**Benchtop robot for loading through-hole arrays**

**Who and why**
- Genotyping laboratories move PCR mix from 384-well plates into thin arrays with 33 nL through-holes.
- By hand this is slow and uneven, and the drops dry out. They need an enclosed liquid-handling robot.

**It must fit**
- Sample plates and tip boxes: 127.76 × 85.48 mm (± 0.25), 384 places at 4.5 mm pitch.
- Arrays: 63 × 19 × 0.5 mm, with 48 fields, 4 × 12 at 4.5 mm. The holes must stay open underneath.
- Disposable tips: 36 mm long, mouth 2.69 mm. Pressing one on takes up to 6.9 N.
- Mains 100 to 240 V through an IEC C14 inlet; control by USB.

**Targets**
- Fill all 48 fields of an array before the first drops dry, with at least 5 µL a field.
- Four arrays a run, and tips on board for 12 loads.
- Pick up and discard tips without hands.
- Place tips within ± 0.3 mm.
- Closed size at most 750 deep, 900 wide and 550 mm high; mass at most 85 kg.
- Door: 30 N or less at the handle, stays open, and sweeps no more than 150 mm in front of the closed machine.
- No axis moves while the door is open; a stop button is in reach.

**Environment**
- 15 to 30 °C. Surfaces are wiped with 70% ethanol, and spills must not reach the electrics.

**Business**
- 200 machines a year.
- Parts and assembly under €7,000 each.
- We assemble and test instruments. Regional suppliers offer moulding, casting, sheet metal, machining, extrusion, printing, finishing and electronics, and we buy from catalogues.

**Design reasoning**

**What the tips demand**

A head that fills all 48 fields at once, chosen below, has to press on 48 tips together: 48 × 6.9 = 330 N. Nothing else in the cycle loads the axes as much, so this force sizes the lift, the rails and the brackets. Dosing is light work, but 48 channels must arrive together at 4.5 mm pitch.

**Where the ware lies**

Twelve loads need two tip boxes, since one box holds eight sets; two give 16. The boxes lie at the rear, next to the main rail. The farthest set is then 139 mm in front of that rail, and pressing puts 330 × 0.139 = 46 N m on its carriage, which is rated 199 N m in roll. Sample plate, arrays and waste bin, which change most often, lie in front.

The electrics stand beside the deck, which makes the machine 775 mm wide. Under the deck they would save width but lie below every spill. Here a 12 mm kerb, sealed into a groove, separates them from the wet side, and the power supply stands on a 15 mm stand.

**Three axes on one arm**

A gantry with rails at both ends would be stiffer, but its front rail would stand between the user and the ware. I choose one cross stage along the back, an arm that reaches forward from it, and an upright lift on the arm. The set-to-set distances need 325 mm across and 212 mm fore and aft, including a 3.5 mm sweep over each field. The travels are 340 and 245 mm.

The lift travels 68 mm. Raised, the tips' ends pass 62 mm above the deck, 15 mm over the bin's wall. The height limit leaves room for its motor in line above the screw, so no belt is needed.

All three stages share one extruded aluminium section, cut to 410, 315 and 138 mm. Each has a wide ball rail, a preloaded carriage and a lead screw. Linear motors would be quicker, but the price aim rules them out. Cross and arm screws have an 8 mm lead and sprung anti-backlash nuts; a full step of a 200-step motor moves 0.04 mm.

The lift needs force instead. With a 0.65 N m motor at three quarters of its torque, a 2 mm lead gives 2π × 0.65 × 0.75 × 0.32 / 0.002 = 490 N at 32% efficiency, and 380 N at 25%. An 8 mm lead gives only about 230 N even at 60%. A double-row bearing takes the thrust, so the motor's own bearings don't.

**Forty-eight channels in one head**

An eight-channel head would be simpler, but needs six passes an array, while the first drops dry. So 48 pistons hang in one plate, driven by one small motor. A 1.3 mm piston with 8.5 mm of stroke draws π/4 × 1.3² × 8.5 = 11.3 µL. Each runs through its own O-ring into a stainless nozzle. The nozzle's cone is 0.04 mm larger than the tip at its end, and a collar takes the thrust of pressing.

The same motor also discards the tips, which saves a drive. It runs the piston plate 8 mm past zero, on to the rods of a stripper. I allow 19 N a tip, which for 48 at once would be about 900 N. The stripper is therefore stepped and meets eight at a time, for about 150 N, and somewhat more where its 0.4 mm steps overlap: a tip comes free only after 0.7 mm.

**Holding plates and arrays**

Plates vary by 0.25 mm, so a close pocket can't locate them. Two sprung pins a nest press each plate on to two guide bars and draw it down. The four arrays lie in a lift-out holder on narrow ledges, with their holes free below. A rubber pad pushes each array against one wall, and a sprung thumb lever pushes it under an undercut at its end.

**A door that stays off the user**

A plain hinge at the hood's front edge is cheapest. The door's lower corner would be 481 mm from it and would sweep 182 mm in front of the closed handle. Two curved links a side carry the door up and back over the hood instead; drawn through its travel, it comes out about 133 mm. Two 250 N gas springs carry the weight through bell cranks.

A coded switch in the deck and a contact on the door's bolt must both be closed before the motor drivers are enabled. The stop button is to cut the motors' supply directly.

**How the pieces are made at 200 a year**

- **Base:** milled from 32 mm aluminium plate. The blank weighs 36 kg; in steel it would be 104 kg, over the limit alone. Inside corners are round to suit the cutter.
- **Stage brackets, head plates and holder:** milled aluminium. The bores of the pump block and piston plate are each cut in one set-up to hold their pitch.
- **Covers:** 1.5 mm steel, laser cut, bent, welded and powder coated. Moulds of this size would not pay back. One bend radius serves nearly all of them.
- **Hinge links and plates:** laser-cut steel, with pivot holes finished afterwards.
- **Nozzles and bushes:** turned. **Pistons:** headed from wire and ground.
- **Window:** PET sheet, draped hot over a form, so it has a single radius.

**Bought parts**

Rails, motors, screws, drag chains, gas springs, side-thrust pins, sensors, power supply, inlet, stop button and door lock come from catalogues. Their hole patterns set many of the sizes around them.

**Order of assembly**

1. Sensors, their lead duct and the feet go under the base.
2. Bars, pins, kerb and supply go on the deck.
3. The cross stage follows on the deck, then arm and lift, each on the saddle before it. Their brackets are screwed and pinned to the saddles as they go on.
4. The head is built on the bench, then screwed and pinned to the lift's saddle.
5. Chains, board, lock, fan, wiring and side cover go on.
6. Hood, ware holder and door follow, then the rear panel.
7. Positions are taught and the interlocks tested.

**Check against the brief**

- **48 fields before drops dry, 5 µL:** volume met, 11.3 µL from each of 4 × 12 nozzles at once; even filling before the drops dry is to be tested.
- **Four arrays, 12 loads:** met; four seats, 16 loads.
- **Plate size ± 0.25 mm:** fit met, the largest plate has over 0.3 mm of room in its pocket; the pins' hold on the smallest is to be tested.
- **330 N to seat tips:** 380 to 490 N worked; to be tested. The margin is thin with a dry screw, and stiffer tips would need a finer lead.
- **Discarding tips:** missed with a dry screw, and the weakest point; to be tested once mended. At three quarters of its torque and 21% efficiency, for a dry screw, the piston motor gives 2π × 0.18 × 0.75 × 0.21 / 0.001 = 178 N. The tips take 150 N of that, and the 48 seals and the stripper's springs need their share too. Where the steps overlap, the sum exceeds 178 N, so the drive needs a stronger motor, and the stripper deeper steps, before release.
- **± 0.3 mm:** to be tested. The arm is a cantilever and tilts somewhat while pressing, the price of an open front. Its tilt under 330 N has to be worked out, and the arm bracket stiffened if it is too much.
- **Closed size:** met; 659 deep, 775 wide, 467 mm high over handle and screws.
- **85 kg:** about 74 kg estimated; to be weighed.
- **Door sweep 150 mm:** met, about 133 mm.
- **Door force 30 N, stays open:** about 22 N estimated at the start; both to be tested.
- **No motion with the door open, stop button:** the switches and their leads are provided; the circuit that joins them isn't in the model yet, and is to be designed and tested.
- **Ethanol and spills:** coated, anodised, bare aluminium, stainless and PET surfaces, and the kerb; to be tested, above all at the sensors' through holes in the deck, which still lack the seals they need.
- **15 to 30 °C:** not shown; the warming of the electrics at 30 °C has to be worked out.
- **Mains and USB:** connectors met, with a C14 inlet and a panel coupler; the supply has to be ordered for 100 to 240 V.
- **€7,000:** not costed; parts and assembly must be priced before release. Stepper-driven screws, the shared extrusion, sheet covers and the shared piston motor serve it.

The large covers' cut edges must be broken by hand before coating.

design.py (build123d, millimetres) builds the pieces and their assembly, and ends with product, the parts list, where each made piece names the folder of its shop programs. Its other words: bodies: what moves as one, the first standing still; joins: how the copies of a body hold; joints: a tree, each at 0 in the pose drawn; stops: copies that meet at the end of a range; loops: pins that close a linkage; couples: gears, screws, belts and cables; followers: pushed along until they touch; springs: their two ends; cables: drawn only; order: each copy with the way it comes from, and how far; show: about six seconds of the product at work; bends: pressed aside as the other moves; yearly: how many are made in a year; spec: the ratings, loads, sizes and flows of such a product; turn: leaves its place by turning; tolerances: datums, sizes and fits that matter, by piece. Part 1 of 5:

FILE: design.py
"""Through-hole array loading robot. The front is +x and the user's right +y; sizes start at the rear left corner of the deck's top."""
import math
from functools import cache
from typing import NamedTuple

from build123d import *


UP, DOWN, FRONT, REAR, RIGHT, LEFT = (0, 0, 1), (0, 0, -1), (1, 0, 0), (-1, 0, 0), (0, 1, 0), (0, -1, 0)
ABOVE, BELOW = (Align.CENTER, Align.CENTER, Align.MIN), (Align.CENTER, Align.CENTER, Align.MAX)
PITCH = {2: 0.4, 2.5: 0.45, 3: 0.5, 4: 0.7, 5: 0.8, 8: 1.25}
CLEAR = {2: 2.4, 2.5: 2.9, 3: 3.4, 4: 4.5, 5: 5.5}
CAP_HEAD = {2: 3.8, 2.5: 4.5, 3: 5.5, 4: 7, 5: 8.5}
CLINCH_HOLE, STUD_CLEAR, STUD_FLANGE = 5.4, 6.6, 0.8


def grid(xs, ys, zs):
    return [(x, y, z) for x in xs for y in ys for z in zs]


def both(size, middle=0):
    return middle - size, middle + size


def turned(point, centre, angle):
    v = (Vector(*point) - Vector(*centre)).rotate(Axis.Z, angle) + Vector(*centre)
    return v.X, v.Y


class Chain(NamedTuple):
    """An energy chain's link, and how many links lie in the fixed run, the bend and the moving run."""
    wide: float
    high: float
    pitch: float
    out: int
    bend: int
    back: int

    @property
    def radius(self):
        return self.pitch / 2 / math.sin(math.pi / 2 / self.bend)

    @property
    def taps(self):
        return grid([-1.1 * self.high], [0], both(self.wide / 5))


# Base
WIDTH, DEPTH, BASE_T, BASE_CHAMFER, FOOT_D, FOOT_H, FOOT_STUD = 775, 535, 32, 0.5, 40, 25, 23
DECK = Pos(0, 0, BASE_T + FOOT_H)
FEET = grid((42, 507), (26, 388, WIDTH - 26), [-BASE_T])

# Covers: one sheet, bent to a radius of one thickness
SHEET = 1.5
BEND = 2 * SHEET
SIDE_L, SIDE_W = 528, 200
ARCH, ARCH_R = [(SIDE_L, 165), (272, 237), (0, 230)], 1700
CORNER_L, CORNER_H, SEAM, POCKET_T, LABEL_T = 216, 156, 1, 0.5, 0.3
RECESS_X, RECESS_Z, RECESS_DEEP = (51, 167), (63, 144), 18
VENT_D, VENT_PITCH, VENT_ROW = 3, 6, 4.2
SIDE_VENT, REAR_VENT = (440, 88), (98, 110)
CORNER_SCREWS = grid([0], [188], (31, 127))
CORNER_FEET = grid((35, 195), [13], [SHEET])
SIDE_FEET = grid((305, 474), [214], [SHEET])
CABLE_WAY = (20, 70), 48
HOOD_Y, HOOD_L, HOOD_H = 202, 276, 410
MID = (HOOD_Y + WIDTH) / 2
HALF = WIDTH - MID
HOOD_FEET = grid((98, 215, 250), both(HALF - 14, MID), [SHEET])
BULGE = [(-SHEET, 211), (-80, 135), (-80, 4)]
PANEL_HALF, PANEL_STEP, PANEL_TOP = HALF - 6, 363, HALF - 52
EDGE_Y = both(HALF - 18, MID)
PANEL_SCREWS = grid([-SHEET], (*both(72, MID), *both(216, MID)), [400]) + grid([-SHEET], EDGE_Y, (224, 349))
SLOPE = tuple(Vector(BULGE[1][1] - BULGE[0][1], 0, BULGE[0][0] - BULGE[1][0]).normalized())
SLOPE_SCREWS = grid([(BULGE[0][0] + BULGE[1][0]) / 2], EDGE_Y, [(BULGE[0][1] + BULGE[1][1]) / 2])
BULGE_SCREWS = grid([BULGE[1][0]], EDGE_Y, (67, 118))
CHEEK_SCREWS = grid([-SHEET], both(HALF - 21, MID), (25, 150))
TAB_SCREWS = grid([0], both(HALF - 42, MID), [376])
DOOR_X, DOOR_FRONT, DOOR_LOW, DOOR_R = HOOD_L + 3, 532, 3, 270
DOOR_KINK, DOOR_FALL, DOOR_LIP = 386, 30, 26
DOOR = [(DOOR_FRONT - DOOR_LIP, DOOR_LOW), (DOOR_FRONT, DOOR_LOW), (DOOR_FRONT, HOOD_H - (DOOR_FRONT - DOOR_KINK) * math.tan(math.radians(DOOR_FALL))), (DOOR_KINK, HOOD_H), (DOOR_X, HOOD_H)]
DOOR_CENTRE = (DOOR_FRONT - DOOR_R, DOOR[2][1] - DOOR_R * math.tan(math.radians(45 - DOOR_FALL / 2)))
WINDOW_HALF, WINDOW_ARC, PANE_HALF, PANE_ARC, PANE_T, TAPE_T = 220, (6, 52), 234, (3, 55), 3, 1
TAPE_R, PANE_R = DOOR_R - SHEET, DOOR_R - SHEET - TAPE_T
HANDLE_D, HANDLE_HALF, HANDLE_OUT, HANDLE_R, HANDLE_TAP, HANDLE_Z = 10, 80, 38, 18, 12, 60
HANDLE_STRIP_H, HANDLE_STRIP_T = 36, 3
HANDLE_ENDS = grid([DOOR_FRONT], both(HANDLE_HALF, MID), [HANDLE_Z])
BUMPERS = grid([DOOR_FRONT - 14], both(HALF - 25, MID), [DOOR_LOW])  # under the lip
GUARD, GUARD_D, GUARD_PITCH, GUARD_L, GUARD_NUT_H, MAGNET_L = (DOOR_FRONT - 14, MID, 0), 12, 1, 40, 4, 10  # a coded switch in the deck and its magnet in the lip
RETURN_X, RETURN_Z, RETURN_LIP, LINER_TOP, LINER_SPACER = (298, 400), 196, 19, 330, 10  # the left cheek's lower edge is boxed in, and carries a liner over the links

# Door hinges: a four-bar linkage a side, in x and z. The links' lines cross high behind the door, so the handle starts upward
MAIN_LINK, GUIDE_LINK = [(188, 392), (179, 184), (348, 241)], [(261, 384), (195, 289), (369, 291)]
LINK_T, MAIN_W, GUIDE_W, MAIN_R, GUIDE_R, SWING = 4, 24, 20, 75, 55, 66
HINGE_GAP, HINGE_T, SPACER_D, SLEEVE_D, THRUST, LINK_PLAY = 25, 4, 10, 8, 1, 0.1
THRUST_D, LINK_WASHER_D, LINK_WASHER_T, SLEEVE_BORE = 20, 18, 2.5, 5.2  # links and cranks run greased between a wide collar and a washer, which keep them square
LINK_U = HINGE_GAP - THRUST - LINK_PLAY - LINK_T  # from the wall
BLOCK_T = LINK_U - LINK_PLAY - THRUST
MAIN_WAY = math.degrees(math.atan2(MAIN_LINK[1][1] - MAIN_LINK[0][1], MAIN_LINK[1][0] - MAIN_LINK[0][0]))
MAIN_PIN = turned((MAIN_LINK[0][0] + 50, MAIN_LINK[0][1]), MAIN_LINK[0], MAIN_WAY)
CRANK = 149, 257  # the gas spring stands behind the plate, and lifts the main link through a bell crank and a push link
CRANK_PIN, STRUT_FOOT = (turned((CRANK[0] + r, CRANK[1]), CRANK, angle) for r, angle in ((48, -81), (44, 154)))
STRUT_TOP, STRUT_L, STRUT_STROKE, STRUT_SPACER, STRUT_COLLAR, STRUT_JOURNAL, PUSH_W, PUSH_T, PUSH_EYE = (44, 390), 185, 60, 5, 1.5, 6.5, 14, 6, 6
STRUT_U = LINK_U - STRUT_COLLAR - 3.2
OPEN_STOP = turned((MAIN_LINK[0][0] + 35, MAIN_LINK[0][1] + (MAIN_W + SPACER_D) / 2), MAIN_LINK[0], MAIN_WAY + SWING)
HINGE_STUDS, HINGE_STUD_L, DOOR_STUDS, DOOR_STUD_L = [OPEN_STOP, (80, 382), (160, 298)], 35, [(380, 241), (396, 291)], 25  # welded inside
HINGE_OUTLINE = [(150, 204), (172, 198), (272, 312), (272, 402), (20, 402), (20, 362), (196, 362), (138, 292), (134, 250)]
LINER_Y, LINER_POST = HOOD_Y + SHEET + BLOCK_T + LINER_SPACER, (388, 266)
LINER_SCREWS = grid((RETURN_X[0] + 29, RETURN_X[1] - 12), [LINER_Y + SHEET], [RETURN_Z + 11.5])

# Deck: SBS nests, each by its rear left corner
SBS_L, SBS_W, NEST_L, NEST_W, NEST_DEEP, WELL_PITCH, WELL_A1 = 127.76, 85.48, 128.4, 86.2, 3, 4.5, (8.99, 12.13)
TIP_NESTS, SAMPLE_NEST, HOLDER_AT = [(207, 381), (207, 532)], (342, 443), (316, 627)
TIP_BOX_H, TIP_TOP, FLANGE_H = 37, 39, 2.41
NESTS = [*TIP_NESTS, SAMPLE_NEST]
BAR_W, BAR_H, BAR_CHAMFER, BAR_END, SHORT_BAR, MIDDLE_BAR, LONG_BAR = 12, 8, 1, 15, 80, 100, 140
LEFT_BARS = [Pos(x + SBS_W / 2, y - BAR_W / 2, -NEST_DEEP) for x, y in NESTS]
REAR_BARS = [Pos(x - BAR_W / 2, y + SBS_L / 2, -NEST_DEEP) * Rot(Z=90) for x, y in NESTS]
HOLDER_BARS = Pos(406, HOLDER_AT[1] - BAR_W / 2, -NEST_DEEP), Pos(HOLDER_AT[0] - BAR_W / 2, HOLDER_AT[1] + SBS_W / 2, 0) * Rot(Z=90)
BARS = [*[(b, SHORT_BAR) for b in LEFT_BARS], *[(b, MIDDLE_BAR) for b in REAR_BARS], (HOLDER_BARS[0], LONG_BAR), (HOLDER_BARS[1], SHORT_BAR)]
BAR_SCREWS = [tuple((bar * Pos(x, 0, BAR_H)).position) for bar, length in BARS for x in both(length / 2 - BAR_END)]
# Side-thrust pins: the sprung pin tilts in its sleeve, rides over the ware's flange, draws it down and presses it on the bars; x points away from the ware
PIN_D, PIN_NECK, PIN_BELLY, PIN_H, POST_H, PIN_UNDERCUT, PIN_LEAD, PIN_SLEEVE_D, PIN_SLEEVE_L, PIN_PIVOT, PIN_SWING = 6, 4, 5.2, 8, 17, 18, 25, 10, 11, -8, 6
PIN_OFF = PIN_D / 2 - (PIN_BELLY - FLANGE_H) * math.tan(math.radians(PIN_UNDERCUT))
NEST_PINS = [Pos(x + u, y + v, -NEST_DEEP) * Rot(Z=a) * Pos(X=PIN_OFF) for (x, y), along in zip(NESTS, (40, 40, SBS_L / 2)) for u, v, a in ((SBS_W, along, 0), (SBS_W / 2, SBS_L, 90))]
HOLDER_PINS = [Pos(*HOLDER_AT) * Pos(u, v) * Rot(Z=a) * Pos(X=PIN_OFF) for u, v, a in grid((37, 99), [SBS_W], [90]) + grid([SBS_L], (17, 49), [0])]
STRIP_T, STRIP = 2.5, [((308, 329), (392, 624)), ((283, 320), (442, 492)), ((283, 320), (581, 624)), ((320, 356), (484, 534))]
STRIP_SCREWS = [(349, 491, -NEST_DEEP), (349, 527, -NEST_DEEP), (318, 402, -NEST_DEEP), (318, 612, -NEST_DEEP)]
EYES = [(288, 467), (288, 602), (349, 509)]
BIN_X, BIN_Y, BIN_H, BIN_WALL_H, BIN_T, BIN_STEP, BIN_MOUTH, BIN_LIP, BIN_DIVIDER = (354, 470), (265, 393), 38, 50, 1, 467, 498, 514, 424
SENSOR_L, EYE_L, SENSOR_PITCH, SENSOR_NUT_H, SENSOR_GAP = 25, 36, 0.5, 2.5, 0.5
HOLDER_EYE, HOLDER_KEY = (379, 640), (335, 640, 0)  # the key is a screw's head: the holder seats one way round only
DECK_SENSORS = [(x, y, -NEST_DEEP - STRIP_T - SENSOR_GAP) for x, y in [*EYES, (370, 329), HOLDER_EYE]]  # for the ware, the bin and the holder
DUCT_X, DUCT_Y, DUCT_H, DUCT_LIP = (270, 395), (150, 690), 17.5, 16  # a cover over their leads, under the base
DUCT_SCREWS = grid((DUCT_X[0] - 10, DUCT_X[1] + 10), (175, 400, 625), [-BASE_T - SHEET])
TEACH_HOLES = grid((185, 221), (319, 351), [0])
INSERT_X, INSERT_Y, INSERT_T = (305, 502), (HOLDER_AT[1], 763), 4
INSERT_SCREWS = [(494, 635, 0), (494, 755, 0), (313, 755, 0)]

# Array holder, from its rear left corner; arrays are 63 x 19
ARRAY_L, ARRAY_W, ARRAY_T, ARRAY_Y, SEATS = 63, 19, 0.5, -1, [22 + 31 * k for k in range(4)]
HOLDER_T, HOLDER_LEDGE, HOLDER_H, SEAT_LOW, SEAT_Z, RELIEF_Z, SEAT_GRIP = 8.5, 1.3, 23, 7.5, 22, 19, 4
SEAT_HALF, SEAT_Y, SEAT_R, SEAT_TAPS = 11.5, (-4, 61), 2.5, grid([0], (24, 48), [SEAT_LOW])
SEAT_X, SEAT_UNDERCUT = (-ARRAY_W / 2, ARRAY_W / 2 + 0.5), 14  # an array is pressed against the rear wall, and under the left one
PAD_X, PAD_Y, PAD_L, PAD_TOP, PAD_LEAD = (9, 17), 33, 18, 24, 1.3  # solid rubber, drawn unbent: the array pushes its top 0.5 aside
LEVER_AT, LEVER_LOW, LEVER_TOP, LEVER_HUB, HUB_R, THUMB, THUMB_R, NECK_HALF, PIVOT_L = (2, 71), 0.1, 12.8, (12, 1), 9, (15, 9), 4.5, 6, 5
LEVERS = [(x + LEVER_AT[0], LEVER_AT[1], HOLDER_T) for x in SEATS]
SEAT_CORNER, HUB = Vector(SEAT_HALF - SEAT_R, SEAT_Y[1] - SEAT_R) - Vector(LEVER_AT), Vector(LEVER_HUB)  # the lever opens until its hub meets this corner
LEVER_SWING = HUB.get_angle(SEAT_CORNER) - math.degrees(math.acos((HUB.length ** 2 + SEAT_CORNER.length ** 2 - (HUB_R + SEAT_R) ** 2) / (2 * HUB.length * SEAT_CORNER.length)))
HEEL, SPRING_Z, SPRING_HOLE, SPRING_Y = 4, 6, 5.5, (54, 68)
LEVER_SPRING = dict(wire=0.6, outer=5, active_coils=10, free_length=20, fitted_length=SPRING_Y[1] - SPRING_Y[0])
TAB_X, TAB_L, TAB_W, TAB_T, TAB_BEVEL, TAB_GRIP = -6, 19, 6, 2.5, 60, 7.5  # the tab's bevel bears on the array's upper edge
TAB_NOSE = ARRAY_Y + ARRAY_L - LEVER_AT[1] - (HOLDER_T + LEVER_TOP + TAB_T - SEAT_Z - ARRAY_T) / math.tan(math.radians(TAB_BEVEL))
TAB_TAPS = grid([TAB_X], both(2.8), [LEVER_TOP])
HOLDER = Pos(*HOLDER_AT, 0)

# Stages: x runs from the motor's end of the body, z up from its floor
STAGE_W, STAGE_H, STAGE_WALL, STAGE_FLOOR, STAGE_RECESS, SCREW_Z = 68, 41, 7, 8.5, (30.6, 24), 31
LENGTHS, END_T, MOTOR_PLATE_T, MOTOR_PLATE_H, MOTOR_PITCH = (410, 315, 138), 10, 20, 53, 31
HOUSING_L, HOUSING_W, HOUSING_FOOT, HOUSING_FACE, HOUSING_FLANGE, HOUSING_BORE, KEY_HOLE = 70, 54, 14, 55, 12, 24, 10  # the lift is driven through a coupling
BIG_MOTOR_W, BIG_MOTOR_L, BIG_MOTOR_FLANGE, BIG_MOTOR_PITCH, PILOT_D, SHAFT_D, SHAFT_L = 56.4, 64, 5, 47.14, 38.1, 6.35, 21  # NEMA 23
COUPLING_X, COUPLING_D, COUPLING_L, BEARING_BORE, BEARING_D, BEARING_W, DRIVE_END = -41, 20, 30, 6, 17, 9, 40
KEY_HOLES, BEARING_TAPS = grid(both(11, COUPLING_X), both(6.5), [HOUSING_FACE]), grid([0], both(8.2), [SCREW_Z - 8.2])
BIG_MOTOR_TAPS = grid([-HOUSING_L], both(BIG_MOTOR_PITCH / 2), both(BIG_MOTOR_PITCH / 2, SCREW_Z))
LID_W, LID_T, LID_HOLE, LID_GAP = 34, 2.5, 12, 0.2
RAIL_W, RAIL_H, RAIL_SINK, RAIL_ROWS, RAIL_Z = 42, 9.5, 4.5, 23, 7  # wide miniature ball rail, size 15
RAIL_SEAT = -RAIL_W / 2, RAIL_W / 2 + 0.5  # milled; the rail is pushed against its first edge
SADDLE_L, SADDLE_W, SADDLE_LOW, SADDLE_TOP, SADDLE_GRIP, HORN, WING = 62, 52, RAIL_Z + 16, 46, 6.3, 8, 8
SADDLE_HOME = SADDLE_L / 2 + HORN
SADDLE_TAPS = grid(both(24), both(22), [SADDLE_TOP])
DOWELS, DOWEL_D, DOWEL_L = grid([0], both(22), [SADDLE_TOP]), 5, 20
DOWEL_TIGHT, DOWEL_SLIP = DOWEL_D - 0.02, DOWEL_D + 0.02  # the pins stay in the saddle, and what it carries lifts off them
CARRIAGE_TAPS = grid(both(10), both(22.5), [SADDLE_LOW])
NUT_PITCH, JOURNAL_D, END_BUSH_D, END_BUSH_L = 19, 5, 9, 8
NUT_TAPS = grid([-SADDLE_L / 2], both(NUT_PITCH / 2), [SCREW_Z])
PORTS, MOUNT_Y, GRIP = [(y, z) for y in both(30.5) for z in (5, 34)], both(25), 6.5
MOTOR_TAPS = grid([-MOTOR_PLATE_T], both(MOTOR_PITCH / 2), both(MOTOR_PITCH / 2, SCREW_Z))
HOME_SENSOR = 16, SADDLE_W / 2 + SENSOR_GAP, 32  # on the cross stage it looks through the wall at the saddle's side
FLAGS, FLAG_D, FLAG_H = grid([25], both(SADDLE_W / 2), [28.5]), 8, 5  # on arm and lift a magnet in the saddle works a sensor in a slotted rail
ARM_FOOT_W, FOOT_T, STEP_T, STEP_Y, WEB_T, ARM_LEG_T, ARM_GRIP, LEG_T, LEG_BACK = 62, 14, 24, -30, 16, 20, 8, 10, 10
CROSS_X, CROSS_Y, ARM_X, ARM_Y, LIFT_X, LIFT_Z, LOWERED = 138, 270, 85, 246, 135, 217, 39
ARM_Z = SADDLE_TOP + STEP_T + STAGE_W / 2
HEAD_Y = ARM_Y + SADDLE_TOP + LEG_T + STAGE_W / 2
BACK_T, BACK_Y, BACK_Z, BACK_CORNER = 8, (HEAD_Y - STAGE_W / 2, 404), (64, 178), 12
STAGES = [Location(Plane((CROSS_X, CROSS_Y, 0), RIGHT, UP)), Location(Plane((ARM_X, ARM_Y, ARM_Z), FRONT, RIGHT)), Location(Plane((LIFT_X, HEAD_Y, LIFT_Z), DOWN, FRONT))]
MOTOR_L, LEADS = (40, 34), (8, 8, 2)
POSES = SADDLE_HOME, LIFT_X - BACK_T + LEG_BACK - ARM_X, SADDLE_HOME + LOWERED
SADDLES = [stage * Pos(X=s) for stage, s in zip(STAGES, POSES)]
MOUNTS = [grid((105, 185, 265, 345), both(RAIL_ROWS / 2), [RAIL_Z]),  # these screws of the cross rail go on into the base
          grid([CROSS_X - ARM_X + x for x in (-24, 0, 24)], MOUNT_Y, [0]), grid((57, 117), MOUNT_Y, [0])]
TRAVELS = [(SADDLE_HOME - s, end - SADDLE_L / 2 - s) for s, end in zip(POSES, LENGTHS)]

# Slotted sensor rails of arm and lift: x along the rail, y up the stage's wall, z out from it
TRACK_W, TRACK_H, TRACK_FLOOR, TRACK_WALL, SLOT_Y, SLOT_W, SWITCH_L = 23, 12, 2, 1.6, 16.5, 6.4, 30
TRACKS = {1: Location(Plane((45, -STAGE_W / 2, 0), FRONT, LEFT)), 2: Location(Plane((LENGTHS[2] + END_T, STAGE_W / 2, 0), REAR, RIGHT))}
TRACK_L, TRACK_TAPS = {1: 270, 2: 146}, {1: grid((20, 135, 235), [5], [0]), 2: grid((48, 112), [5], [0])}
SWITCHES = [STAGES[k] * TRACKS[k] * Pos(x, SLOT_Y, TRACK_FLOOR) for k, x in ((1, 264), (2, 80))]

# Head, from the middle of the nozzles' ends
NOZZLES = grid([WELL_PITCH * (k - 1.5) for k in range(4)], [WELL_PITCH * (k - 5.5) for k in range(12)], [0])
NOZZLE_END, NOZZLE_TAPER, NOZZLE_CONE, NOZZLE_LEAD, NOZZLE_D, NOZZLE_BORE = 2.45, 0.04, 5, 0.3, 2.8, 1.5
TIP_L, TIP_TAPER, TIP_PRESS, TIP_COLLAR = 36, 0.06, 0.04, 3.6  # a tip grips and seals on the cone's first 2 mm
TIP_MOUTH, TIP_OUT = NOZZLE_END - TIP_PRESS + TIP_TAPER * (NOZZLE_CONE - NOZZLE_LEAD), TIP_L - NOZZLE_CONE
HEAD_BACK, HEAD_FACE, HEAD_HALF, HEAD_TOP, HEAD_GRIP, REBATE, NOZZLE_Z = -52, -36, 39, 132, 8, 3, 54
HEAD = Pos(LIFT_X + SADDLE_TOP - HEAD_BACK, HEAD_Y, NOZZLE_Z)
PUMP_LOW, PUMP_TOP, PUMP_FRONT, GLAND_T = 13, 23, 16, 5
SEAL_BORE, SEAL_CORD, SEAL_ROOM = 1.25, 1, 1.15  # a greased O-ring lies on each nozzle, squeezed by 14 % between the piston and the block's bore
NOZZLE_SEAT, NOZZLE_SHANK, NOZZLE_COLLAR, NOZZLE_COLLAR_H, NOZZLE_L = 3.02, 3, 3.6, 1, PUMP_TOP - SEAL_ROOM  # the collar takes the tip's thrust; retaining compound holds and seals the shank
NOZZLE_FRONT = [(NOZZLE_END - 0.4, 0), (NOZZLE_END, NOZZLE_LEAD), (NOZZLE_END + NOZZLE_TAPER * (NOZZLE_CONE - NOZZLE_LEAD), NOZZLE_CONE), (NOZZLE_D, NOZZLE_CONE + 0.5), (NOZZLE_D, PUMP_LOW), (NOZZLE_COLLAR, PUMP_LOW)]
NOZZLE_BACK = [(NOZZLE_COLLAR, PUMP_LOW + NOZZLE_COLLAR_H), (NOZZLE_SHANK, PUMP_LOW + NOZZLE_COLLAR_H), (NOZZLE_SHANK, NOZZLE_L - 0.3), (NOZZLE_SHANK - 0.2, NOZZLE_L)]
GLAND_SCREWS, CAP_SCREWS = grid(both(12.5), both(18), [0]), grid(both(12.5), both(14), [0])
PISTON_D, PISTON_L, PISTON_HEAD, PISTON_HEAD_H, RAM_LOW, RAM_TOP, RAM_POCKET, CAP_T = 1.3, 39, 2.4, 0.8, 41.5, 49.5, 0.9, 2
DRAW, EJECT, BUSH_D, BUSH_FLANGE, BUSH_L, ROD_D, ROD_L = 8.5, 8, 9, 11, 24, 6, 55
BUSH_LOW, BUSH_OUTER, ROD_SHANK, ROD_RUN, LEAD_IN = PUMP_TOP + GLAND_T + EJECT, BUSH_D + 0.03, ROD_D + 0.03, ROD_D - 0.06, 0.3
BUSH = [(BUSH_FLANGE, 0), (BUSH_FLANGE, RAM_LOW - BUSH_LOW), (BUSH_OUTER, RAM_LOW - BUSH_LOW), (BUSH_OUTER, BUSH_L - LEAD_IN), (BUSH_OUTER - 2 * LEAD_IN, BUSH_L)]
ROD = [(d / 2, z) for d, z in ((ROD_SHANK - 2 * LEAD_IN, 0), (ROD_SHANK, LEAD_IN), (ROD_SHANK, PUMP_TOP - PUMP_LOW - 1), (ROD_RUN, PUMP_TOP - PUMP_LOW), (ROD_RUN, ROD_L - LEAD_IN), (ROD_RUN - 2 * LEAD_IN, ROD_L))]
GUIDES, DRIVE_X, PUMP_MOTOR_W, PUMP_MOTOR_L, PUMP_MOTOR_PITCH, PUMP_SCREW_L, PUMP_NUT_PITCH = grid([-22], both(31), [0]), -18, 35.2, 34, 26, 45, 14
SHELF_LOW, SHELF_T = BUSH_LOW + BUSH_L + DRAW, 8
SHELF_TOP = SHELF_LOW + SHELF_T
BLOCK_TAPS, SHELF_TAPS = grid([HEAD_FACE - REBATE], (*both(11), *both(31)), [(PUMP_LOW + PUMP_TOP) / 2]), grid([HEAD_FACE], both(25), [SHELF_LOW + SHELF_T / 2])
PUMP_MOTOR_TAPS = grid(both(PUMP_MOTOR_PITCH / 2, DRIVE_X), both(PUMP_MOTOR_PITCH / 2), [SHELF_LOW])
PUMP_NUT_TAPS, PUMP_SENSOR = grid([DRIVE_X], both(PUMP_NUT_PITCH / 2), [RAM_TOP]), (-7, 29.5, RAM_TOP + CAP_T + DRAW + SENSOR_GAP)
STRIPPER_T, STRIPPER_STEP, STRIPPER_STEPS, STRIPPER_RODS, STRIPPER_ROD_L = 3.8, 0.4, 6, grid([0], both(35), [0]), 25
STRIPPER_SPRING = dict(wire=0.5, outer=5.6, active_coils=8, free_length=21, fitted_length=PUMP_LOW + STRIPPER_ROD_L - PUMP_TOP)
COMB_T, COMB_R, COMB_DROP, COMB_ANGLE = 0.3, 1.2, 5.6, 35
COMB_PLATE_T, COMB_PLATE_W, COMB_TAB_Y, COMB_TAB_W, COMB_TAB_H = 1.2, 30, HEAD_HALF + 2.5, 16, 6.5
COMB_Z = PUMP_LOW - COMB_PLATE_T
SHROUD_T, SHROUD_BACK, SHROUD, SHROUD_NOTCH = 1, HEAD_FACE - 8, [(22, 14.5), (22, 53), (-6, 134), (HEAD_FACE + 13, 134)], [(-30, 14.5), (-25, 21.5), (8.5, 21.5), (8.5, 14.5)]
SHROUD_SCREWS = [grid([HEAD_FACE - 4], [y], zs) for y, zs in zip(both(HEAD_HALF + SHROUD_T), ((108, 125), (28, 100)))]  # the left ones lie above the arm, in reach of a key
SKIRT_SCREW = 12.5, HEAD_HALF + SHROUD_T, 19

ARM_TOP, CARRIER_T, CHAIN_CHEEK, CHAIN_BAR, CHAIN_SEAM = ARM_Z + STAGE_W / 2, 4, 4, 2, 0.5
CHAINS = [Chain(30, 20, 25, 5, 8, 8), Chain(30, 20, 25, 5, 6, 5), Chain(26, 15, 20, 2, 4, 4)]  # the cross chain's loop stops short of the hood's rear flange
CHAIN_SHELF_X, CHAIN_SHELF_Y, SHELF_GRIP = (0, 37, ARM_X + 2, 94, 122), (240, 286), 6  # on the arm, over the cross chain's end and under the arm chain's
CHAIN_PLACES = [Location(Plane(point, run, across)) * Pos(Y=c.high / 2) for c, (point, run, across) in zip(CHAINS, (
    ((15, 360, 0), RIGHT, FRONT), ((138, 256.5, ARM_TOP + TRACK_H), FRONT, LEFT), ((LIFT_X, 288, 276), UP, RIGHT)))]
FIXED_ENDS = [place * Pos(Y=-c.high / 2) for place, c in zip(CHAIN_PLACES, CHAINS)]
LAST_PINS = [place * Pos((c.out - c.back) * c.pitch, 2 * c.radius) for place, c in zip(CHAIN_PLACES, CHAINS)]
MOVING_ENDS = [pin * Pos(Y=c.high / 2 + CHAIN_SEAM + CHAIN_CHEEK + CARRIER_T) for pin, c in zip(LAST_PINS, CHAINS)]  # on the carriers' outer faces
CHAIN_SHELF_TAPS, CARRIER_TAPS, HANGER_TAPS = grid((15, 33), [-STAGE_W / 2], [33]), grid([17], MOUNT_Y, [0]), grid([HEAD_BACK + 8], (-26, -12), [HEAD_TOP])

# Electrics
INLET = Location(Plane((87, RECESS_DEEP, 102), FRONT, LEFT))
COUPLER = Location(Plane((135, RECESS_DEEP, 102), FRONT, LEFT))
INLET_CUT, INLET_GRIP, COUPLER_CUT, COUPLER_SCREWS = (28.5, 57), 1.8, (15, 20), grid([0], both(14.5), [0])
BEZEL_Y, BEZEL_W, BEZEL_H, BEZEL_T, BUTTON_Z, LAMP_Z = 84, 64, 90, 2, 32, 68
BUTTON, LAMP = [Location(Plane((SIDE_L + BEZEL_T, BEZEL_Y, z), RIGHT, FRONT)) for z in (BUTTON_Z, LAMP_Z)]
FAN_X, FAN_T, FAN_PITCH = 7.5, 25, 71.5
FAN_SCREWS = grid([FAN_X], both(FAN_PITCH / 2, REAR_VENT[0]), both(FAN_PITCH / 2, REAR_VENT[1]))
FAN_FEET = grid([42], both(32, REAR_VENT[0]), [SHEET])
STAND_X, STAND_Y, STAND_H, STAND_LIP = (112, 278), (66, 164), 15, 15  # the supply stands clear of the deck
STAND_FEET = grid((STAND_X[0] - 9, STAND_X[1] + 9), (STAND_Y[0] + 10, STAND_Y[1] - 10), [SHEET])
SUPPLY = Pos(sum(STAND_X) / 2, sum(STAND_Y) / 2, STAND_H) * Rot(Z=180)
SUPPLY_TAPS, SUPPLY_WASHER_T = grid(both(58.5), both(38.5), [0]), 0.6  # a screw may enter the supply by 2 at most
KERB_Y, KERB_T, KERB_X, KERB_H, KERB_SINK, KERB_EAR = 195.3, 3, (5.2, 524), 12, 3, 8  # sealed into the deck, it keeps spills, fingers and the fan's air on their own sides
LOOM_GLAND = Location(Plane((sum(CABLE_WAY[0]) / 2, KERB_Y + KERB_T, 27), FRONT, RIGHT))
BOARD_L, BOARD_W, BOARD_T, BOARD_R, BOARD_LIFT = 160, 110, 1.6, 3, 5
BOARD = Pos(295, 45, BOARD_LIFT)
BOARD_HOLES = grid((5, BOARD_L / 2, BOARD_L - 5), (5, BOARD_W - 5), [0])
PLUGS = {"supply": (10, 30), "stop": (10, 52), "fan": (10, 74), "lamp": (150, 22), "lock": (150, 42), "door": (150, 64),
         "cross": (32, 94), "arm": (62, 94), "lift": (102, 94), "piston": (132, 94), "usb": (118, 8),
         **{f"home {k}": (54 + 12 * k, 17) for k in range(1, 5)}, **{f"eye {k}": (40 + 12 * k, 46) for k in range(1, 6)}}
LOCK, BOLT_Z, BOLT_W, BOLT_THROW, BOLT_PLAY = Pos(503, 168, 0), 21, 8, 10, 3
LOCK_FEET = grid(both(16), both(18), [SHEET])
EARTHS, WIRE_HOLE = grid([85], (60, 85, 110, 135), [0]), (320, 175, 0)
COVER_EARTHS, EARTH_STUD_L = [Location(Plane((110, SHEET, 30), FRONT, RIGHT)), Location(Plane((130, SIDE_W - SHEET, 70), FRONT, LEFT))], 8
LOOM_Y, LOOM_D, WIRES_D, WIRES_R, CLIP_T, CLIP_REACH = 184, 12, 5, 13, 1.2, 8
CLIPS = [*[(Pos(x, LOOM_Y) * Rot(Z=-90), LOOM_D) for x in (230, 120)], (Pos(22, 300) * Rot(Z=180), LOOM_D), (Pos(475, MID, -BASE_T) * Rot(Z=-90) * Rot(X=180), WIRES_D)]
CLIP_SCREWS = [place * Pos(X=d / 2 + CLIP_REACH) for place, d in CLIPS]

# Inside the bought mains switch: the rocker's sprung plunger clicks over the contact blade's crown, and its barrel stops in a throat
ROCKER_Z, ROCKER_TILT, ROCKER_PIN_D, ROCKER_PIN_HALF, BARREL_W, BARREL_L, THROAT_Z = 2, 9, 1.2, 7.5, 5, 12, -7.5
PLUNGER_D, PLUNGER_BORE, PLUNGER_L, PLUNGER_LIFT, BLADE_HALF, BLADE_FOOT, BLADE_T, BLADE_SLOPE = 3, 3.1, 6, 1, 7, 4, 0.5, 30
ROCKER_SPRING = dict(wire=0.3, outer=2.9, active_coils=9, free_length=12, fitted_length=7.6)
ROCKER = Pos(Z=ROCKER_Z) * Rot(Y=-ROCKER_TILT)
PLUNGER = ROCKER * Rot(X=180) * Pos(Z=ROCKER_SPRING["fitted_length"])
PLUNGER_NOSE = (PLUNGER * Pos(Z=PLUNGER_L - PLUNGER_D / 2)).position
BLADE_CROWN = PLUNGER_NOSE.Z + PLUNGER_NOSE.X * math.tan(math.radians(BLADE_SLOPE)) - PLUNGER_D / 2 / math.cos(math.radians(BLADE_SLOPE))
BLADE_Z = BLADE_CROWN - BLADE_FOOT * math.tan(math.radians(BLADE_SLOPE))

# Inside the bought stop button: two greased, sprung pawls in the stem climb a ramp and drop behind its catch; in a twist their pockets' round walls press them back
STOP_TRAVEL, STOP_TWIST, STEM_D, STEM_BORE, STEM_END, STEM_ROOM, STEM_KEY_W, STEM_KEY_Z = 4, 40, 11, 11.2, -14.5, 0.3, 2, (-3.5, -1.5)
PAWL_L, PAWL_Z, CATCH_Z, CATCH_LAND, CATCH_RAMP, CATCH_FLANK, RAMP_POCKET_R, CATCH_POCKET_R = 3, -11.5, -13.9, 0.2, 45, 70, 4.4, 3.8
PAWL_SPRING = dict(wire=0.4, outer=2.9, active_coils=9, free_length=9, fitted_length=7.6)
RETURN_SPRING = dict(wire=0.6, outer=8, active_coils=6, free_length=23, fitted_length=14)
PAWL_TIP, RETURN_SEAT = PAWL_SPRING["fitted_length"] / 2 + PAWL_L, STEM_END - RETURN_SPRING["fitted_length"]
PAWLS = [BUTTON * Pos(Z=PAWL_Z) * Rot(Y=a) * Pos(Z=PAWL_TIP - PAWL_L) for a in (90, -90)]


def on(point, axis=UP):
    return Location(Plane(point, z_dir=axis))


def moved(points, axis, by):
    return [tuple(Vector(p) + Vector(axis) * by) for p in points]


def within(place, points):
    return [tuple((place * Pos(*p)).position) for p in points]


def at_height(points, z):
    return [(x, y, z) for x, y, _ in points]


def hinged(spots, u, sides=(1, -1)):
    """Spots (x, z) at u from the hood's left wall, then from its right wall."""
    return [(x, MID - side * (HALF - SHEET - u), z) for side in sides for x, z in spots]


def block(xs, ys, zs, mode=Mode.ADD):
    with Locations((min(xs), min(ys), min(zs))):
        Box(abs(xs[1] - xs[0]), abs(ys[1] - ys[0]), abs(zs[1] - zs[0]), align=Align.MIN, mode=mode)


def patch(xs, ys, r=3, grown=0, mode=Mode.ADD):
    with Locations((sum(xs) / 2, sum(ys) / 2)):
        RectangleRounded(xs[1] - xs[0] + 2 * grown, ys[1] - ys[0] + 2 * grown, r, mode=mode)


def holes(points, d, depth, face=UP):
    """Holes sunk from points on a face that looks the given way."""
    with Locations(*[on(p, face) for p in points]):
        Cylinder(d / 2, depth, align=BELOW, mode=Mode.SUBTRACT)


def tapped(points, size, depth, face=UP):
    holes(points, size, depth, face)
    holes(points, size - PITCH[size], depth + 3 * PITCH[size], face)


def counterbored(points, size, depth, sink, face=UP):
    holes(points, CLEAR[size], depth, face)
    holes(points, CAP_HEAD[size] + 0.6, sink, face)


def coned(points, d):
    with Locations(*points):
        Cone(0, d / 2, d / 2, align=BELOW, mode=Mode.SUBTRACT)


def countersunk(points, size, depth):
    holes(points, CLEAR[size], depth)
    coned(points, 2.24 * size)


def vent(middle, columns, rows):
    """A staggered field of holes: across, up."""
    return [(middle[0] + (c - (columns - 1 - r % 2) / 2) * VENT_PITCH, middle[1] + (r - (rows - 1) / 2) * VENT_ROW) for r in range(rows) for c in range(columns - r % 2)]


def beside(points, t):
    """The line that runs t to the left of points."""
    p = [Vector(*q) for q in points]
    left = [(b - a).normalized().rotate(Axis.Z, 90) for a, b in zip(p, p[1:])]
    return [tuple(q + (m + n) * (t / (1 + m.dot(n))))[:2] for q, m, n in zip(p, left[:1] + left, left + left[-1:])]


def outline(points, radii=()):
    """A polygon, with (corner, radius) rounded."""
    with BuildSketch() as shape:
        Polygon(*points, align=None)
        for corner, r in radii:
            fillet(shape.vertices().sort_by_distance((*corner, 0))[0], r)
    return shape.sketch


def belted(circles):
    """The outline that a belt takes round circles (centre, radius), listed anticlockwise."""
    with BuildSketch() as shape:
        corners = []
        for (a, r), (b, s) in zip(circles, circles[1:] + circles[:1]):
            run = Vector(b) - Vector(a)
            out = run.normalized().rotate(Axis.Z, -math.degrees(math.acos((r - s) / run.length)))
            corners.append((Vector(a) + out * r, Vector(b) + out * s))
        with BuildLine():
            for (start, end), (onward, _) in zip(corners, corners[1:] + corners[:1]):
                Line(start, end)
                TangentArc(end, onward, tangent=end - start)
        make_face()
    return shape.sketch


def slab(axis, face, span):
    """A face drawn across an axis (X: y, z; Y: x, z; Z: x, y), extruded over a span of that axis."""
    plane, way = {"X": (Plane.YZ, FRONT), "Y": (Plane.XZ, RIGHT), "Z": (Plane.XY, UP)}[axis]
    return Pos(Vector(way) * span[0]) * extrude(plane * face, amount=span[1] - span[0], dir=way, mode=Mode.PRIVATE)


def folded(axis, points, span, t=SHEET, inner=()):
    """Sheet that lies to the left of points, bent at each corner to an inner radius."""
    back, radii = beside(points, t), []
    for k, r in enumerate(inner or [t] * (len(points) - 2), 1):
        a, b, c = (Vector(*q) for q in points[k - 1:k + 2])
        outside = (b - a).cross(c - b).Z > 0
        radii += [(points[k], r + t * outside), (back[k], r + t * (not outside))]
    return slab(axis, outline([*points, *back[::-1]], radii), span)


def opposite(part, y=MID):
    return part.mirror(Plane.XZ.offset(-y))


def revolved(*points):
    with BuildPart() as body:
        with BuildSketch(Plane.XZ):
            Polygon(*points, align=None)
        revolve(axis=Axis.Z)
    return body.part


def bored(bore, profile):
    """A turned piece from its outside (diameter, z), bottom first."""
    return revolved((bore / 2, profile[0][1]), *[(d / 2, z) for d, z in profile], (bore / 2, profile[-1][1]))


def tube(outer, bore, length):
    return revolved((bore / 2, 0), (outer / 2, 0), (outer / 2, length), (bore / 2, length))


# ---- Base and deck

def strip_outline(grown):
    with BuildSketch() as strip:
        for xs, ys in STRIP:
            patch(xs, ys, 3.5, grown)
    return strip.sketch


def make_base():
    with BuildPart() as base:
        corners = [(0, WIDTH), (0, 0), (SIDE_L, 0), (SIDE_L, SIDE_W - 8), (DEPTH, SIDE_W + 4), (DEPTH, WIDTH - 4), (DEPTH - 4, WIDTH)]
        add(slab("Z", outline(corners, zip(corners, (1, 1, 1, 12))), (-BASE_T, 0)))
        chamfer(base.edges().filter_by(Plane.XY), BASE_CHAMFER)
        with BuildSketch():
            for x, y in NESTS:
                patch((x, x + NEST_W), (y, y + NEST_L))
                with Locations(*grid((x + 2, x + NEST_W - 2), (y + 2, y + NEST_L - 2), [0])):
                    Circle(4)
            for bar, length in BARS[:-1]:
                with Locations(Pos(Z=NEST_DEEP) * bar):
                    RectangleRounded(length + 0.6, BAR_W + 0.6, 3.2)
            with Locations(*at_height([pin.position for pin in NEST_PINS], 0)):
                Circle(6.4)
            patch((BIN_X[0], BIN_X[1] + 8), BIN_Y, 3.2, 1)
        extrude(amount=-NEST_DEEP, mode=Mode.SUBTRACT)
        extrude(strip_outline(0.3), amount=-NEST_DEEP - STRIP_T, mode=Mode.SUBTRACT)
        with BuildSketch():
            patch(INSERT_X, INSERT_Y, 6, 0.3)
        extrude(amount=-INSERT_T, mode=Mode.SUBTRACT)
        with BuildSketch():
            patch((KERB_X[0] - 1.7, KERB_X[1] + 1.7), (KERB_Y, KERB_Y + KERB_T), 1.55, 0.1)
        extrude(amount=-KERB_SINK, mode=Mode.SUBTRACT)
        with BuildSketch(Plane.XY.offset(-BASE_T)):  # takes the door switch's lead over the duct's flange
            patch((DUCT_X[1] - 12, 478), both(3.2, MID), 3.1)
        extrude(amount=5, mode=Mode.SUBTRACT)
        holes([pin.position for pin in NEST_PINS + HOLDER_PINS], PIN_SLEEVE_D, PIN_SLEEVE_L)
        tapped(at_height(BAR_SCREWS, 0), 4, 17)
        tapped(at_height(STRIP_SCREWS, 0), 3, 13)
        tapped(INSERT_SCREWS + [HOLDER_KEY], 4, 13.5)
        tapped(at_height(HOOD_FEET + SIDE_FEET + CORNER_FEET + FAN_FEET + STAND_FEET + within(LOCK, LOCK_FEET) + TEACH_HOLES + EARTHS, 0), 4, 10)
        for place in CLIP_SCREWS:
            tapped([place.position], 4, 10, place.z_axis.direction)
        tapped(at_height(DUCT_SCREWS, -BASE_T), 4, 10, DOWN)
        tapped(at_height(within(STAGES[0], MOUNTS[0]), 0), 4, 10)
        tapped(at_height(within(BOARD, BOARD_HOLES) + within(FIXED_ENDS[0], CHAINS[0].taps), 0), 3, 7)
        tapped(FEET, 8, FOOT_STUD + 2, DOWN)
        for points, d, below in ((DECK_SENSORS, 5, CLEAR[5]), ([GUARD], GUARD_D, 13), ([WIRE_HOLE], 12.2, 13)):
            holes(at_height(points, 0), d, BASE_T)
            holes(at_height(points, -BASE_T), below, BASE_T / 2, DOWN)
    return base.part


def make_wire_duct():
    (x0, x1), top, low = DUCT_X, -BASE_T, -BASE_T - DUCT_H
    with BuildPart() as duct:
        add(folded("Y", [(x1 + DUCT_LIP, top), (x1, top), (x1, low), (x0, low), (x0, top), (x0 - DUCT_LIP, top)], DUCT_Y))
        holes(DUCT_SCREWS, CLEAR[4], SHEET, DOWN)
    return duct.part

def make_kerb():
    """Its ear closes the cable way, and carries the loom's gland."""
    (x0, x1), ((a, b), top) = KERB_X, CABLE_WAY
    a, b, top = a - KERB_EAR, b + KERB_EAR, top + KERB_EAR
    rear, front = SHEET + 0.3, SIDE_L - SHEET - 0.3
    with BuildPart() as kerb:
        add(slab("Y", outline([(x0, -KERB_SINK), (x1, -KERB_SINK), (x1, 0), (front, 0), (front, KERB_H), (b, KERB_H), (b, top), (a, top), (a, KERB_H), (x0, KERB_H), (x0, 5.5), (rear, 5.5), (rear, 0), (x0, 0)]), (KERB_Y, KERB_Y + KERB_T)))
        holes([LOOM_GLAND.position], 20.2, KERB_T, RIGHT)
    return kerb.part


def make_supply_stand():
    (x0, x1), top = STAND_X, STAND_H - SHEET
    with BuildPart() as stand:
        add(folded("Y", [(x0 - STAND_LIP, 0), (x0, 0), (x0, top), (x1, top), (x1, 0), (x1 + STAND_LIP, 0)], STAND_Y))
        holes(STAND_FEET, CLEAR[4], SHEET)
        holes(within(SUPPLY, SUPPLY_TAPS), CLEAR[3], SHEET)
    return stand.part


def make_bar(length):
    with BuildPart() as bar:
        with BuildSketch():
            RectangleRounded(length, BAR_W, 3)
        extrude(amount=BAR_H)
        chamfer(bar.edges().group_by(Axis.Z)[-1], BAR_CHAMFER)  # leads the ware in
        countersunk(grid(both(length / 2 - BAR_END), [0], [BAR_H]), 4, BAR_H)
    return bar.part


def make_sensor_strip():
    with BuildPart() as strip:
        extrude(strip_outline(0), amount=-STRIP_T)
        holes([(x, y, 0) for x, y in EYES], 4.5, STRIP_T)
        countersunk(moved(STRIP_SCREWS, UP, NEST_DEEP), 3, STRIP_T)
    return strip.part


def make_holder_plate():
    with BuildPart() as plate:
        with BuildSketch():
            patch((INSERT_X[0], INSERT_X[1]), (INSERT_Y[0] + 0.2, INSERT_Y[1]), 6)
        extrude(amount=-INSERT_T)
        countersunk(INSERT_SCREWS, 4, INSERT_T)
        holes([*moved(BAR_SCREWS[-2:], DOWN, BAR_H), HOLDER_KEY, (*HOLDER_EYE, 0)], CLEAR[4], INSERT_T)
        holes([pin.position for pin in HOLDER_PINS], PIN_SLEEVE_D + 0.6, INSERT_T)
    return plate.part


def make_holder():
    """The holder's foot has the SBS footprint and flange, and a register for each seat."""
    with BuildPart() as holder:
        for ledge, high in ((0, FLANGE_H), (HOLDER_LEDGE, HOLDER_T)):
            with BuildSketch() as plan:
                patch((0, SBS_L - ledge), (0, SBS_W - ledge))
                patch((SEATS[-1], SEATS[-1] + PAD_X[1]), both(PAD_L / 2 + 1, PAD_Y), 1)  # a tongue under the front pad
                fillet(plan.vertices().filter_by(lambda v: abs(v.X - SBS_L + ledge) < 0.01 and abs(v.Y - PAD_Y) < PAD_L), 2.2)
            extrude(amount=high)
        with BuildSketch(Plane.XY.offset(SEAT_LOW)):
            for x in SEATS:
                patch(both(SEAT_HALF, x), SEAT_Y, 2.2, 0.05)
                patch((x, x + PAD_X[1] + 0.1), both(PAD_L / 2 + 4, PAD_Y), 2.2)
        extrude(amount=HOLDER_T, mode=Mode.SUBTRACT)
        counterbored([(x, y, 0) for x in SEATS for _, y, _ in SEAT_TAPS], 3, SEAT_LOW, SEAT_LOW - SEAT_GRIP, DOWN)
        holes(LEVERS, 4.1, HOLDER_T)
        holes(at_height(LEVERS, 0), 7.4, HOLDER_T + LEVER_LOW - PIVOT_L + 0.05, DOWN)
        holes(within(HOLDER.inverse(), [HOLDER_KEY]), 9, 4.6, DOWN)
    return holder.part


def make_array_seat():
    lean = ARRAY_T * math.tan(math.radians(SEAT_UNDERCUT))
    with BuildPart() as seat:
        with BuildSketch(Plane.XY.offset(SEAT_LOW)):
            patch(both(SEAT_HALF), SEAT_Y, SEAT_R)
        extrude(amount=HOLDER_H - SEAT_LOW)
        with BuildSketch(Plane.XY.offset(SEAT_Z)):
            patch(SEAT_X, (ARRAY_Y + lean, SBS_W), 2)
            with Locations(*grid(both(SEAT_HALF), [ARRAY_Y - 1], [0])):  # the array's corners lie free
                RectangleRounded(8, 10, 2.2)
        extrude(amount=HOLDER_H, mode=Mode.SUBTRACT)
        add(slab("X", outline([(ARRAY_Y - lean, SEAT_Z), (ARRAY_Y + 1, SEAT_Z), (ARRAY_Y + lean, HOLDER_H)]), SEAT_X), mode=Mode.SUBTRACT)
        with BuildSketch(Plane.XY.offset(RELIEF_Z)):  # the holes stay open underneath, and fingers reach the array's edges
            patch(SEAT_X, (ARRAY_Y + 4.5, ARRAY_Y + ARRAY_L - 4), 2.2)
            patch(both(2 * SEAT_HALF), (46, 55))
        extrude(amount=HOLDER_H, mode=Mode.SUBTRACT)
        with BuildSketch():
            patch((PAD_X[0] - 0.2, PAD_X[1]), both(PAD_L / 2 + 2, PAD_Y), 2.2)
        extrude(amount=HOLDER_H, mode=Mode.SUBTRACT)
        tapped(SEAT_TAPS, 3, 7, DOWN)
        holes([(LEVER_AT[0] + HEEL, SEAT_Y[1], HOLDER_T + SPRING_Z)], SPRING_HOLE, SEAT_Y[1] - SPRING_Y[0], RIGHT)
    return seat.part


def make_side_pad():
    """It presses the array against the seat's rear wall; the chamfer leads the array in."""
    x0, x1 = PAD_X
    with BuildPart() as pad:
        add(slab("Y", outline([(x0, SEAT_LOW), (x1, SEAT_LOW), (x1, PAD_TOP), (x0 + PAD_LEAD, PAD_TOP), (x0, PAD_TOP - PAD_LEAD)]), both(PAD_L / 2, PAD_Y)))
    return pad.part


def make_clamp_tab():
    top, end = LEVER_TOP + TAB_T, TAB_NOSE + TAB_L
    with BuildPart() as tab:
        add(slab("X", outline([(TAB_NOSE + TAB_T / math.tan(math.radians(TAB_BEVEL)), LEVER_TOP), (end, LEVER_TOP), (end, top), (TAB_NOSE, top)]), both(TAB_W / 2, TAB_X)))
        fillet(tab.edges().filter_by(Axis.Z), 2)
        holes(TAB_TAPS, 2, TAB_T, DOWN)
    return tab.part


def make_clamp_lever():
    """A drop-shaped thumb lever, pivoted from below; its neck carries the tab."""
    with BuildPart() as lever:
        with BuildSketch(Plane.XY.offset(LEVER_LOW)):
            add(belted([(LEVER_HUB, HUB_R), (THUMB, THUMB_R)]))
            patch((TAB_X - 3.2, LEVER_HUB[0]), both(NECK_HALF))
            for grown in (2.2, -2.2):  # rounds the inside corners
                offset(amount=grown)
        extrude(amount=LEVER_TOP - LEVER_LOW)
        tapped([(0, 0, LEVER_LOW)], 3, 5, DOWN)
        counterbored(at_height(TAB_TAPS, 0), 2, LEVER_TOP, LEVER_TOP - TAB_GRIP, DOWN)
        holes([(HEEL, -HUB_R, SPRING_Z)], SPRING_HOLE, HUB_R + SPRING_Y[1] - LEVER_AT[1], LEFT)
    return lever.part


def make_bin():
    """Its walls step up behind the mouth."""
    (x0, x1), (y0, y1), t = BIN_X, BIN_Y, BIN_T
    section = [(x0, BIN_WALL_H), (x0, 0), (x1, 0), (BIN_MOUTH, BIN_H), (BIN_LIP, BIN_H), (BIN_LIP, BIN_H - 8)]
    lean = (BIN_MOUTH - x1) / BIN_H
    with BuildPart() as tray:
        add(folded("Y", section, (y0 + 2 * t, y1 - 2 * t), t))
        add(folded("X", [(y0, BIN_H), (y0, 0), (y1, 0), (y1, BIN_H)], (x0 + 3 * t, x1 - 3 * t), t))
        for span in ((y0, y0 + t), (y1 - t, y1)):  # the corners are welded shut
            add(slab("Y", outline([(x0, 3 * t), (x1 + 3 * t * lean, 3 * t), (BIN_MOUTH, BIN_H), (BIN_STEP, BIN_WALL_H), (x0, BIN_WALL_H)]), span))
    return tray.part


def make_bin_divider():
    half, high = (BIN_Y[1] - BIN_Y[0]) / 2 - BIN_T, BIN_H - 2 * BIN_T
    with BuildPart() as divider:
        add(slab("X", outline([(4 - half, 0), (half - 4, 0), (half, 4), (half, high), (-half, high), (-half, 4)]), (0, BIN_T)))
    return divider.part


# ---- Covers

def make_hood():
    wall, lip = HOOD_Y, 16
    with BuildPart() as hood:
        add(folded("X", [(WIDTH, BEND), (WIDTH, HOOD_H), (wall, HOOD_H), (wall, BEND)], (BEND, HOOD_L - BEND)))
        add(folded("Y", [(HOOD_L, HOOD_H - 18), (HOOD_L, HOOD_H), (HOOD_L - 20, HOOD_H)], both(HALF - 4, MID)))
        add(folded("Y", [(20, HOOD_H), (0, HOOD_H), (0, HOOD_H - 20)], both(PANEL_TOP - 1, MID)))
        with BuildPart(mode=Mode.PRIVATE) as flanges:
            add(folded("Z", [(0, wall + 30), (0, wall), (20, wall)], (BEND + 1, HOOD_H - BEND - 1)))
            block((0, SHEET), (wall + 20, MID - PANEL_TOP), (PANEL_STEP - 6, HOOD_H - BEND - 1))
            add(folded("Z", [(HOOD_L - 20, wall), (HOOD_L, wall), (HOOD_L, wall + lip)], (BEND + 1, HOOD_H - 19)))
            for span in ((84, 112), (200, 265)):  # feet; the cross motor lies between them
                add(folded("X", [(wall, 20), (wall, 0), (wall + 22, 0)], span))
        add([flanges.part, opposite(flanges.part)])
        block(CABLE_WAY[0], (wall, wall + SHEET), (0, CABLE_WAY[1]), Mode.SUBTRACT)
        holes(moved(PANEL_SCREWS + CHEEK_SCREWS, FRONT, SHEET), CLINCH_HOLE, SHEET, REAR)
        holes(TAB_SCREWS, CLEAR[4], SHEET, REAR)
        holes(HOOD_FEET, 5, SHEET)
    return hood.part


def make_rear_panel():
    with BuildPart() as panel:
        add(folded("Y", [(-SHEET, HOOD_H - 2), *BULGE, (-3, BULGE[2][1])], both(PANEL_HALF, MID)))
        for side in (-1, 1):
            block((-SHEET, 0), (MID + side * PANEL_TOP, MID + side * HALF), (PANEL_STEP, HOOD_H), Mode.SUBTRACT)
        holes(PANEL_SCREWS + BULGE_SCREWS, 5, SHEET, REAR)
        holes(SLOPE_SCREWS, 5, SHEET, SLOPE)
    return panel.part


def make_left_cheek():
    y, lip = MID - PANEL_HALF, 24
    top, knee, low = beside([(-SHEET, HOOD_H), *BULGE, (0, BULGE[2][1])], SHEET)[1:4]
    back, down = beside([top, knee, low], BEND), Vector(*knee) - Vector(*top)
    with BuildPart() as cheek:
        add(slab("Y", outline([(-BEND, low[1]), (-BEND, back[0][1] - (back[0][0] + BEND) * down.Y / down.X), back[1], back[2]]), (y, y + SHEET)))
        add(folded("Z", [(knee[0], y + lip), (knee[0], y), (knee[0] + 20, y)], (low[1] + 4, knee[1] - 4)))
        add(folded("Z", [(-20, y), (0, y), (0, y + lip)], (low[1] + 4, 170)))
        with Locations(Plane((knee[0], y, knee[1]), -Vector(SLOPE), (-down.X, 0, -down.Y))):
            add(folded("Z", [(0, lip), (0, 0), (8, 0)], (5, down.length - 28)))
        holes(moved(BULGE_SCREWS[:2], FRONT, SHEET), CLINCH_HOLE, SHEET, REAR)
        holes(moved(SLOPE_SCREWS[:1], SLOPE, -SHEET), CLINCH_HOLE, SHEET, SLOPE)
        holes(CHEEK_SCREWS[:2], 5, SHEET, REAR)
    return cheek.part


def make_right_cheek():
    return opposite(make_left_cheek())


def make_side_top():
    return folded("Y", ARCH, (0, SIDE_W), inner=[ARCH_R])


def under_arch():
    """The side cover's walls, seen from the left; level where they are bent."""
    front, apex, rear = beside(ARCH, SHEET)
    start = Vector(*front) + (Vector(*apex) - Vector(*front)).normalized() * 3.5
    return outline([(0, 0.3), (SIDE_L, 0.3), (SIDE_L, front[1]), (start.X, front[1]), (start.X, start.Y), apex, (5, rear[1] + 5 * (apex[1] - rear[1]) / apex[0]), (5, rear[1]), (0, rear[1])], [(apex, ARCH_R)])


def make_side_shell():
    with BuildPart() as shell:
        add(folded("Z", [(0, SIDE_W - SHEET), (0, 0), (SIDE_L, 0), (SIDE_L, SIDE_W - SHEET)], (0, HOOD_H)))
        add(slab("Y", under_arch(), (0, SIDE_W)), mode=Mode.INTERSECT)
        block((0, CORNER_L + SEAM), (0, SIDE_W), (0, CORNER_H + SEAM), Mode.SUBTRACT)
        holes([(x, 0, z) for x, z in vent(SIDE_VENT, 7, 27)], VENT_D, SHEET, LEFT)
        holes([(SIDE_L, BEZEL_Y, BUTTON_Z)], 16.2, SHEET, FRONT)
        holes([(SIDE_L, BEZEL_Y, LAMP_Z)], 8.2, SHEET, FRONT)
    return shell.part
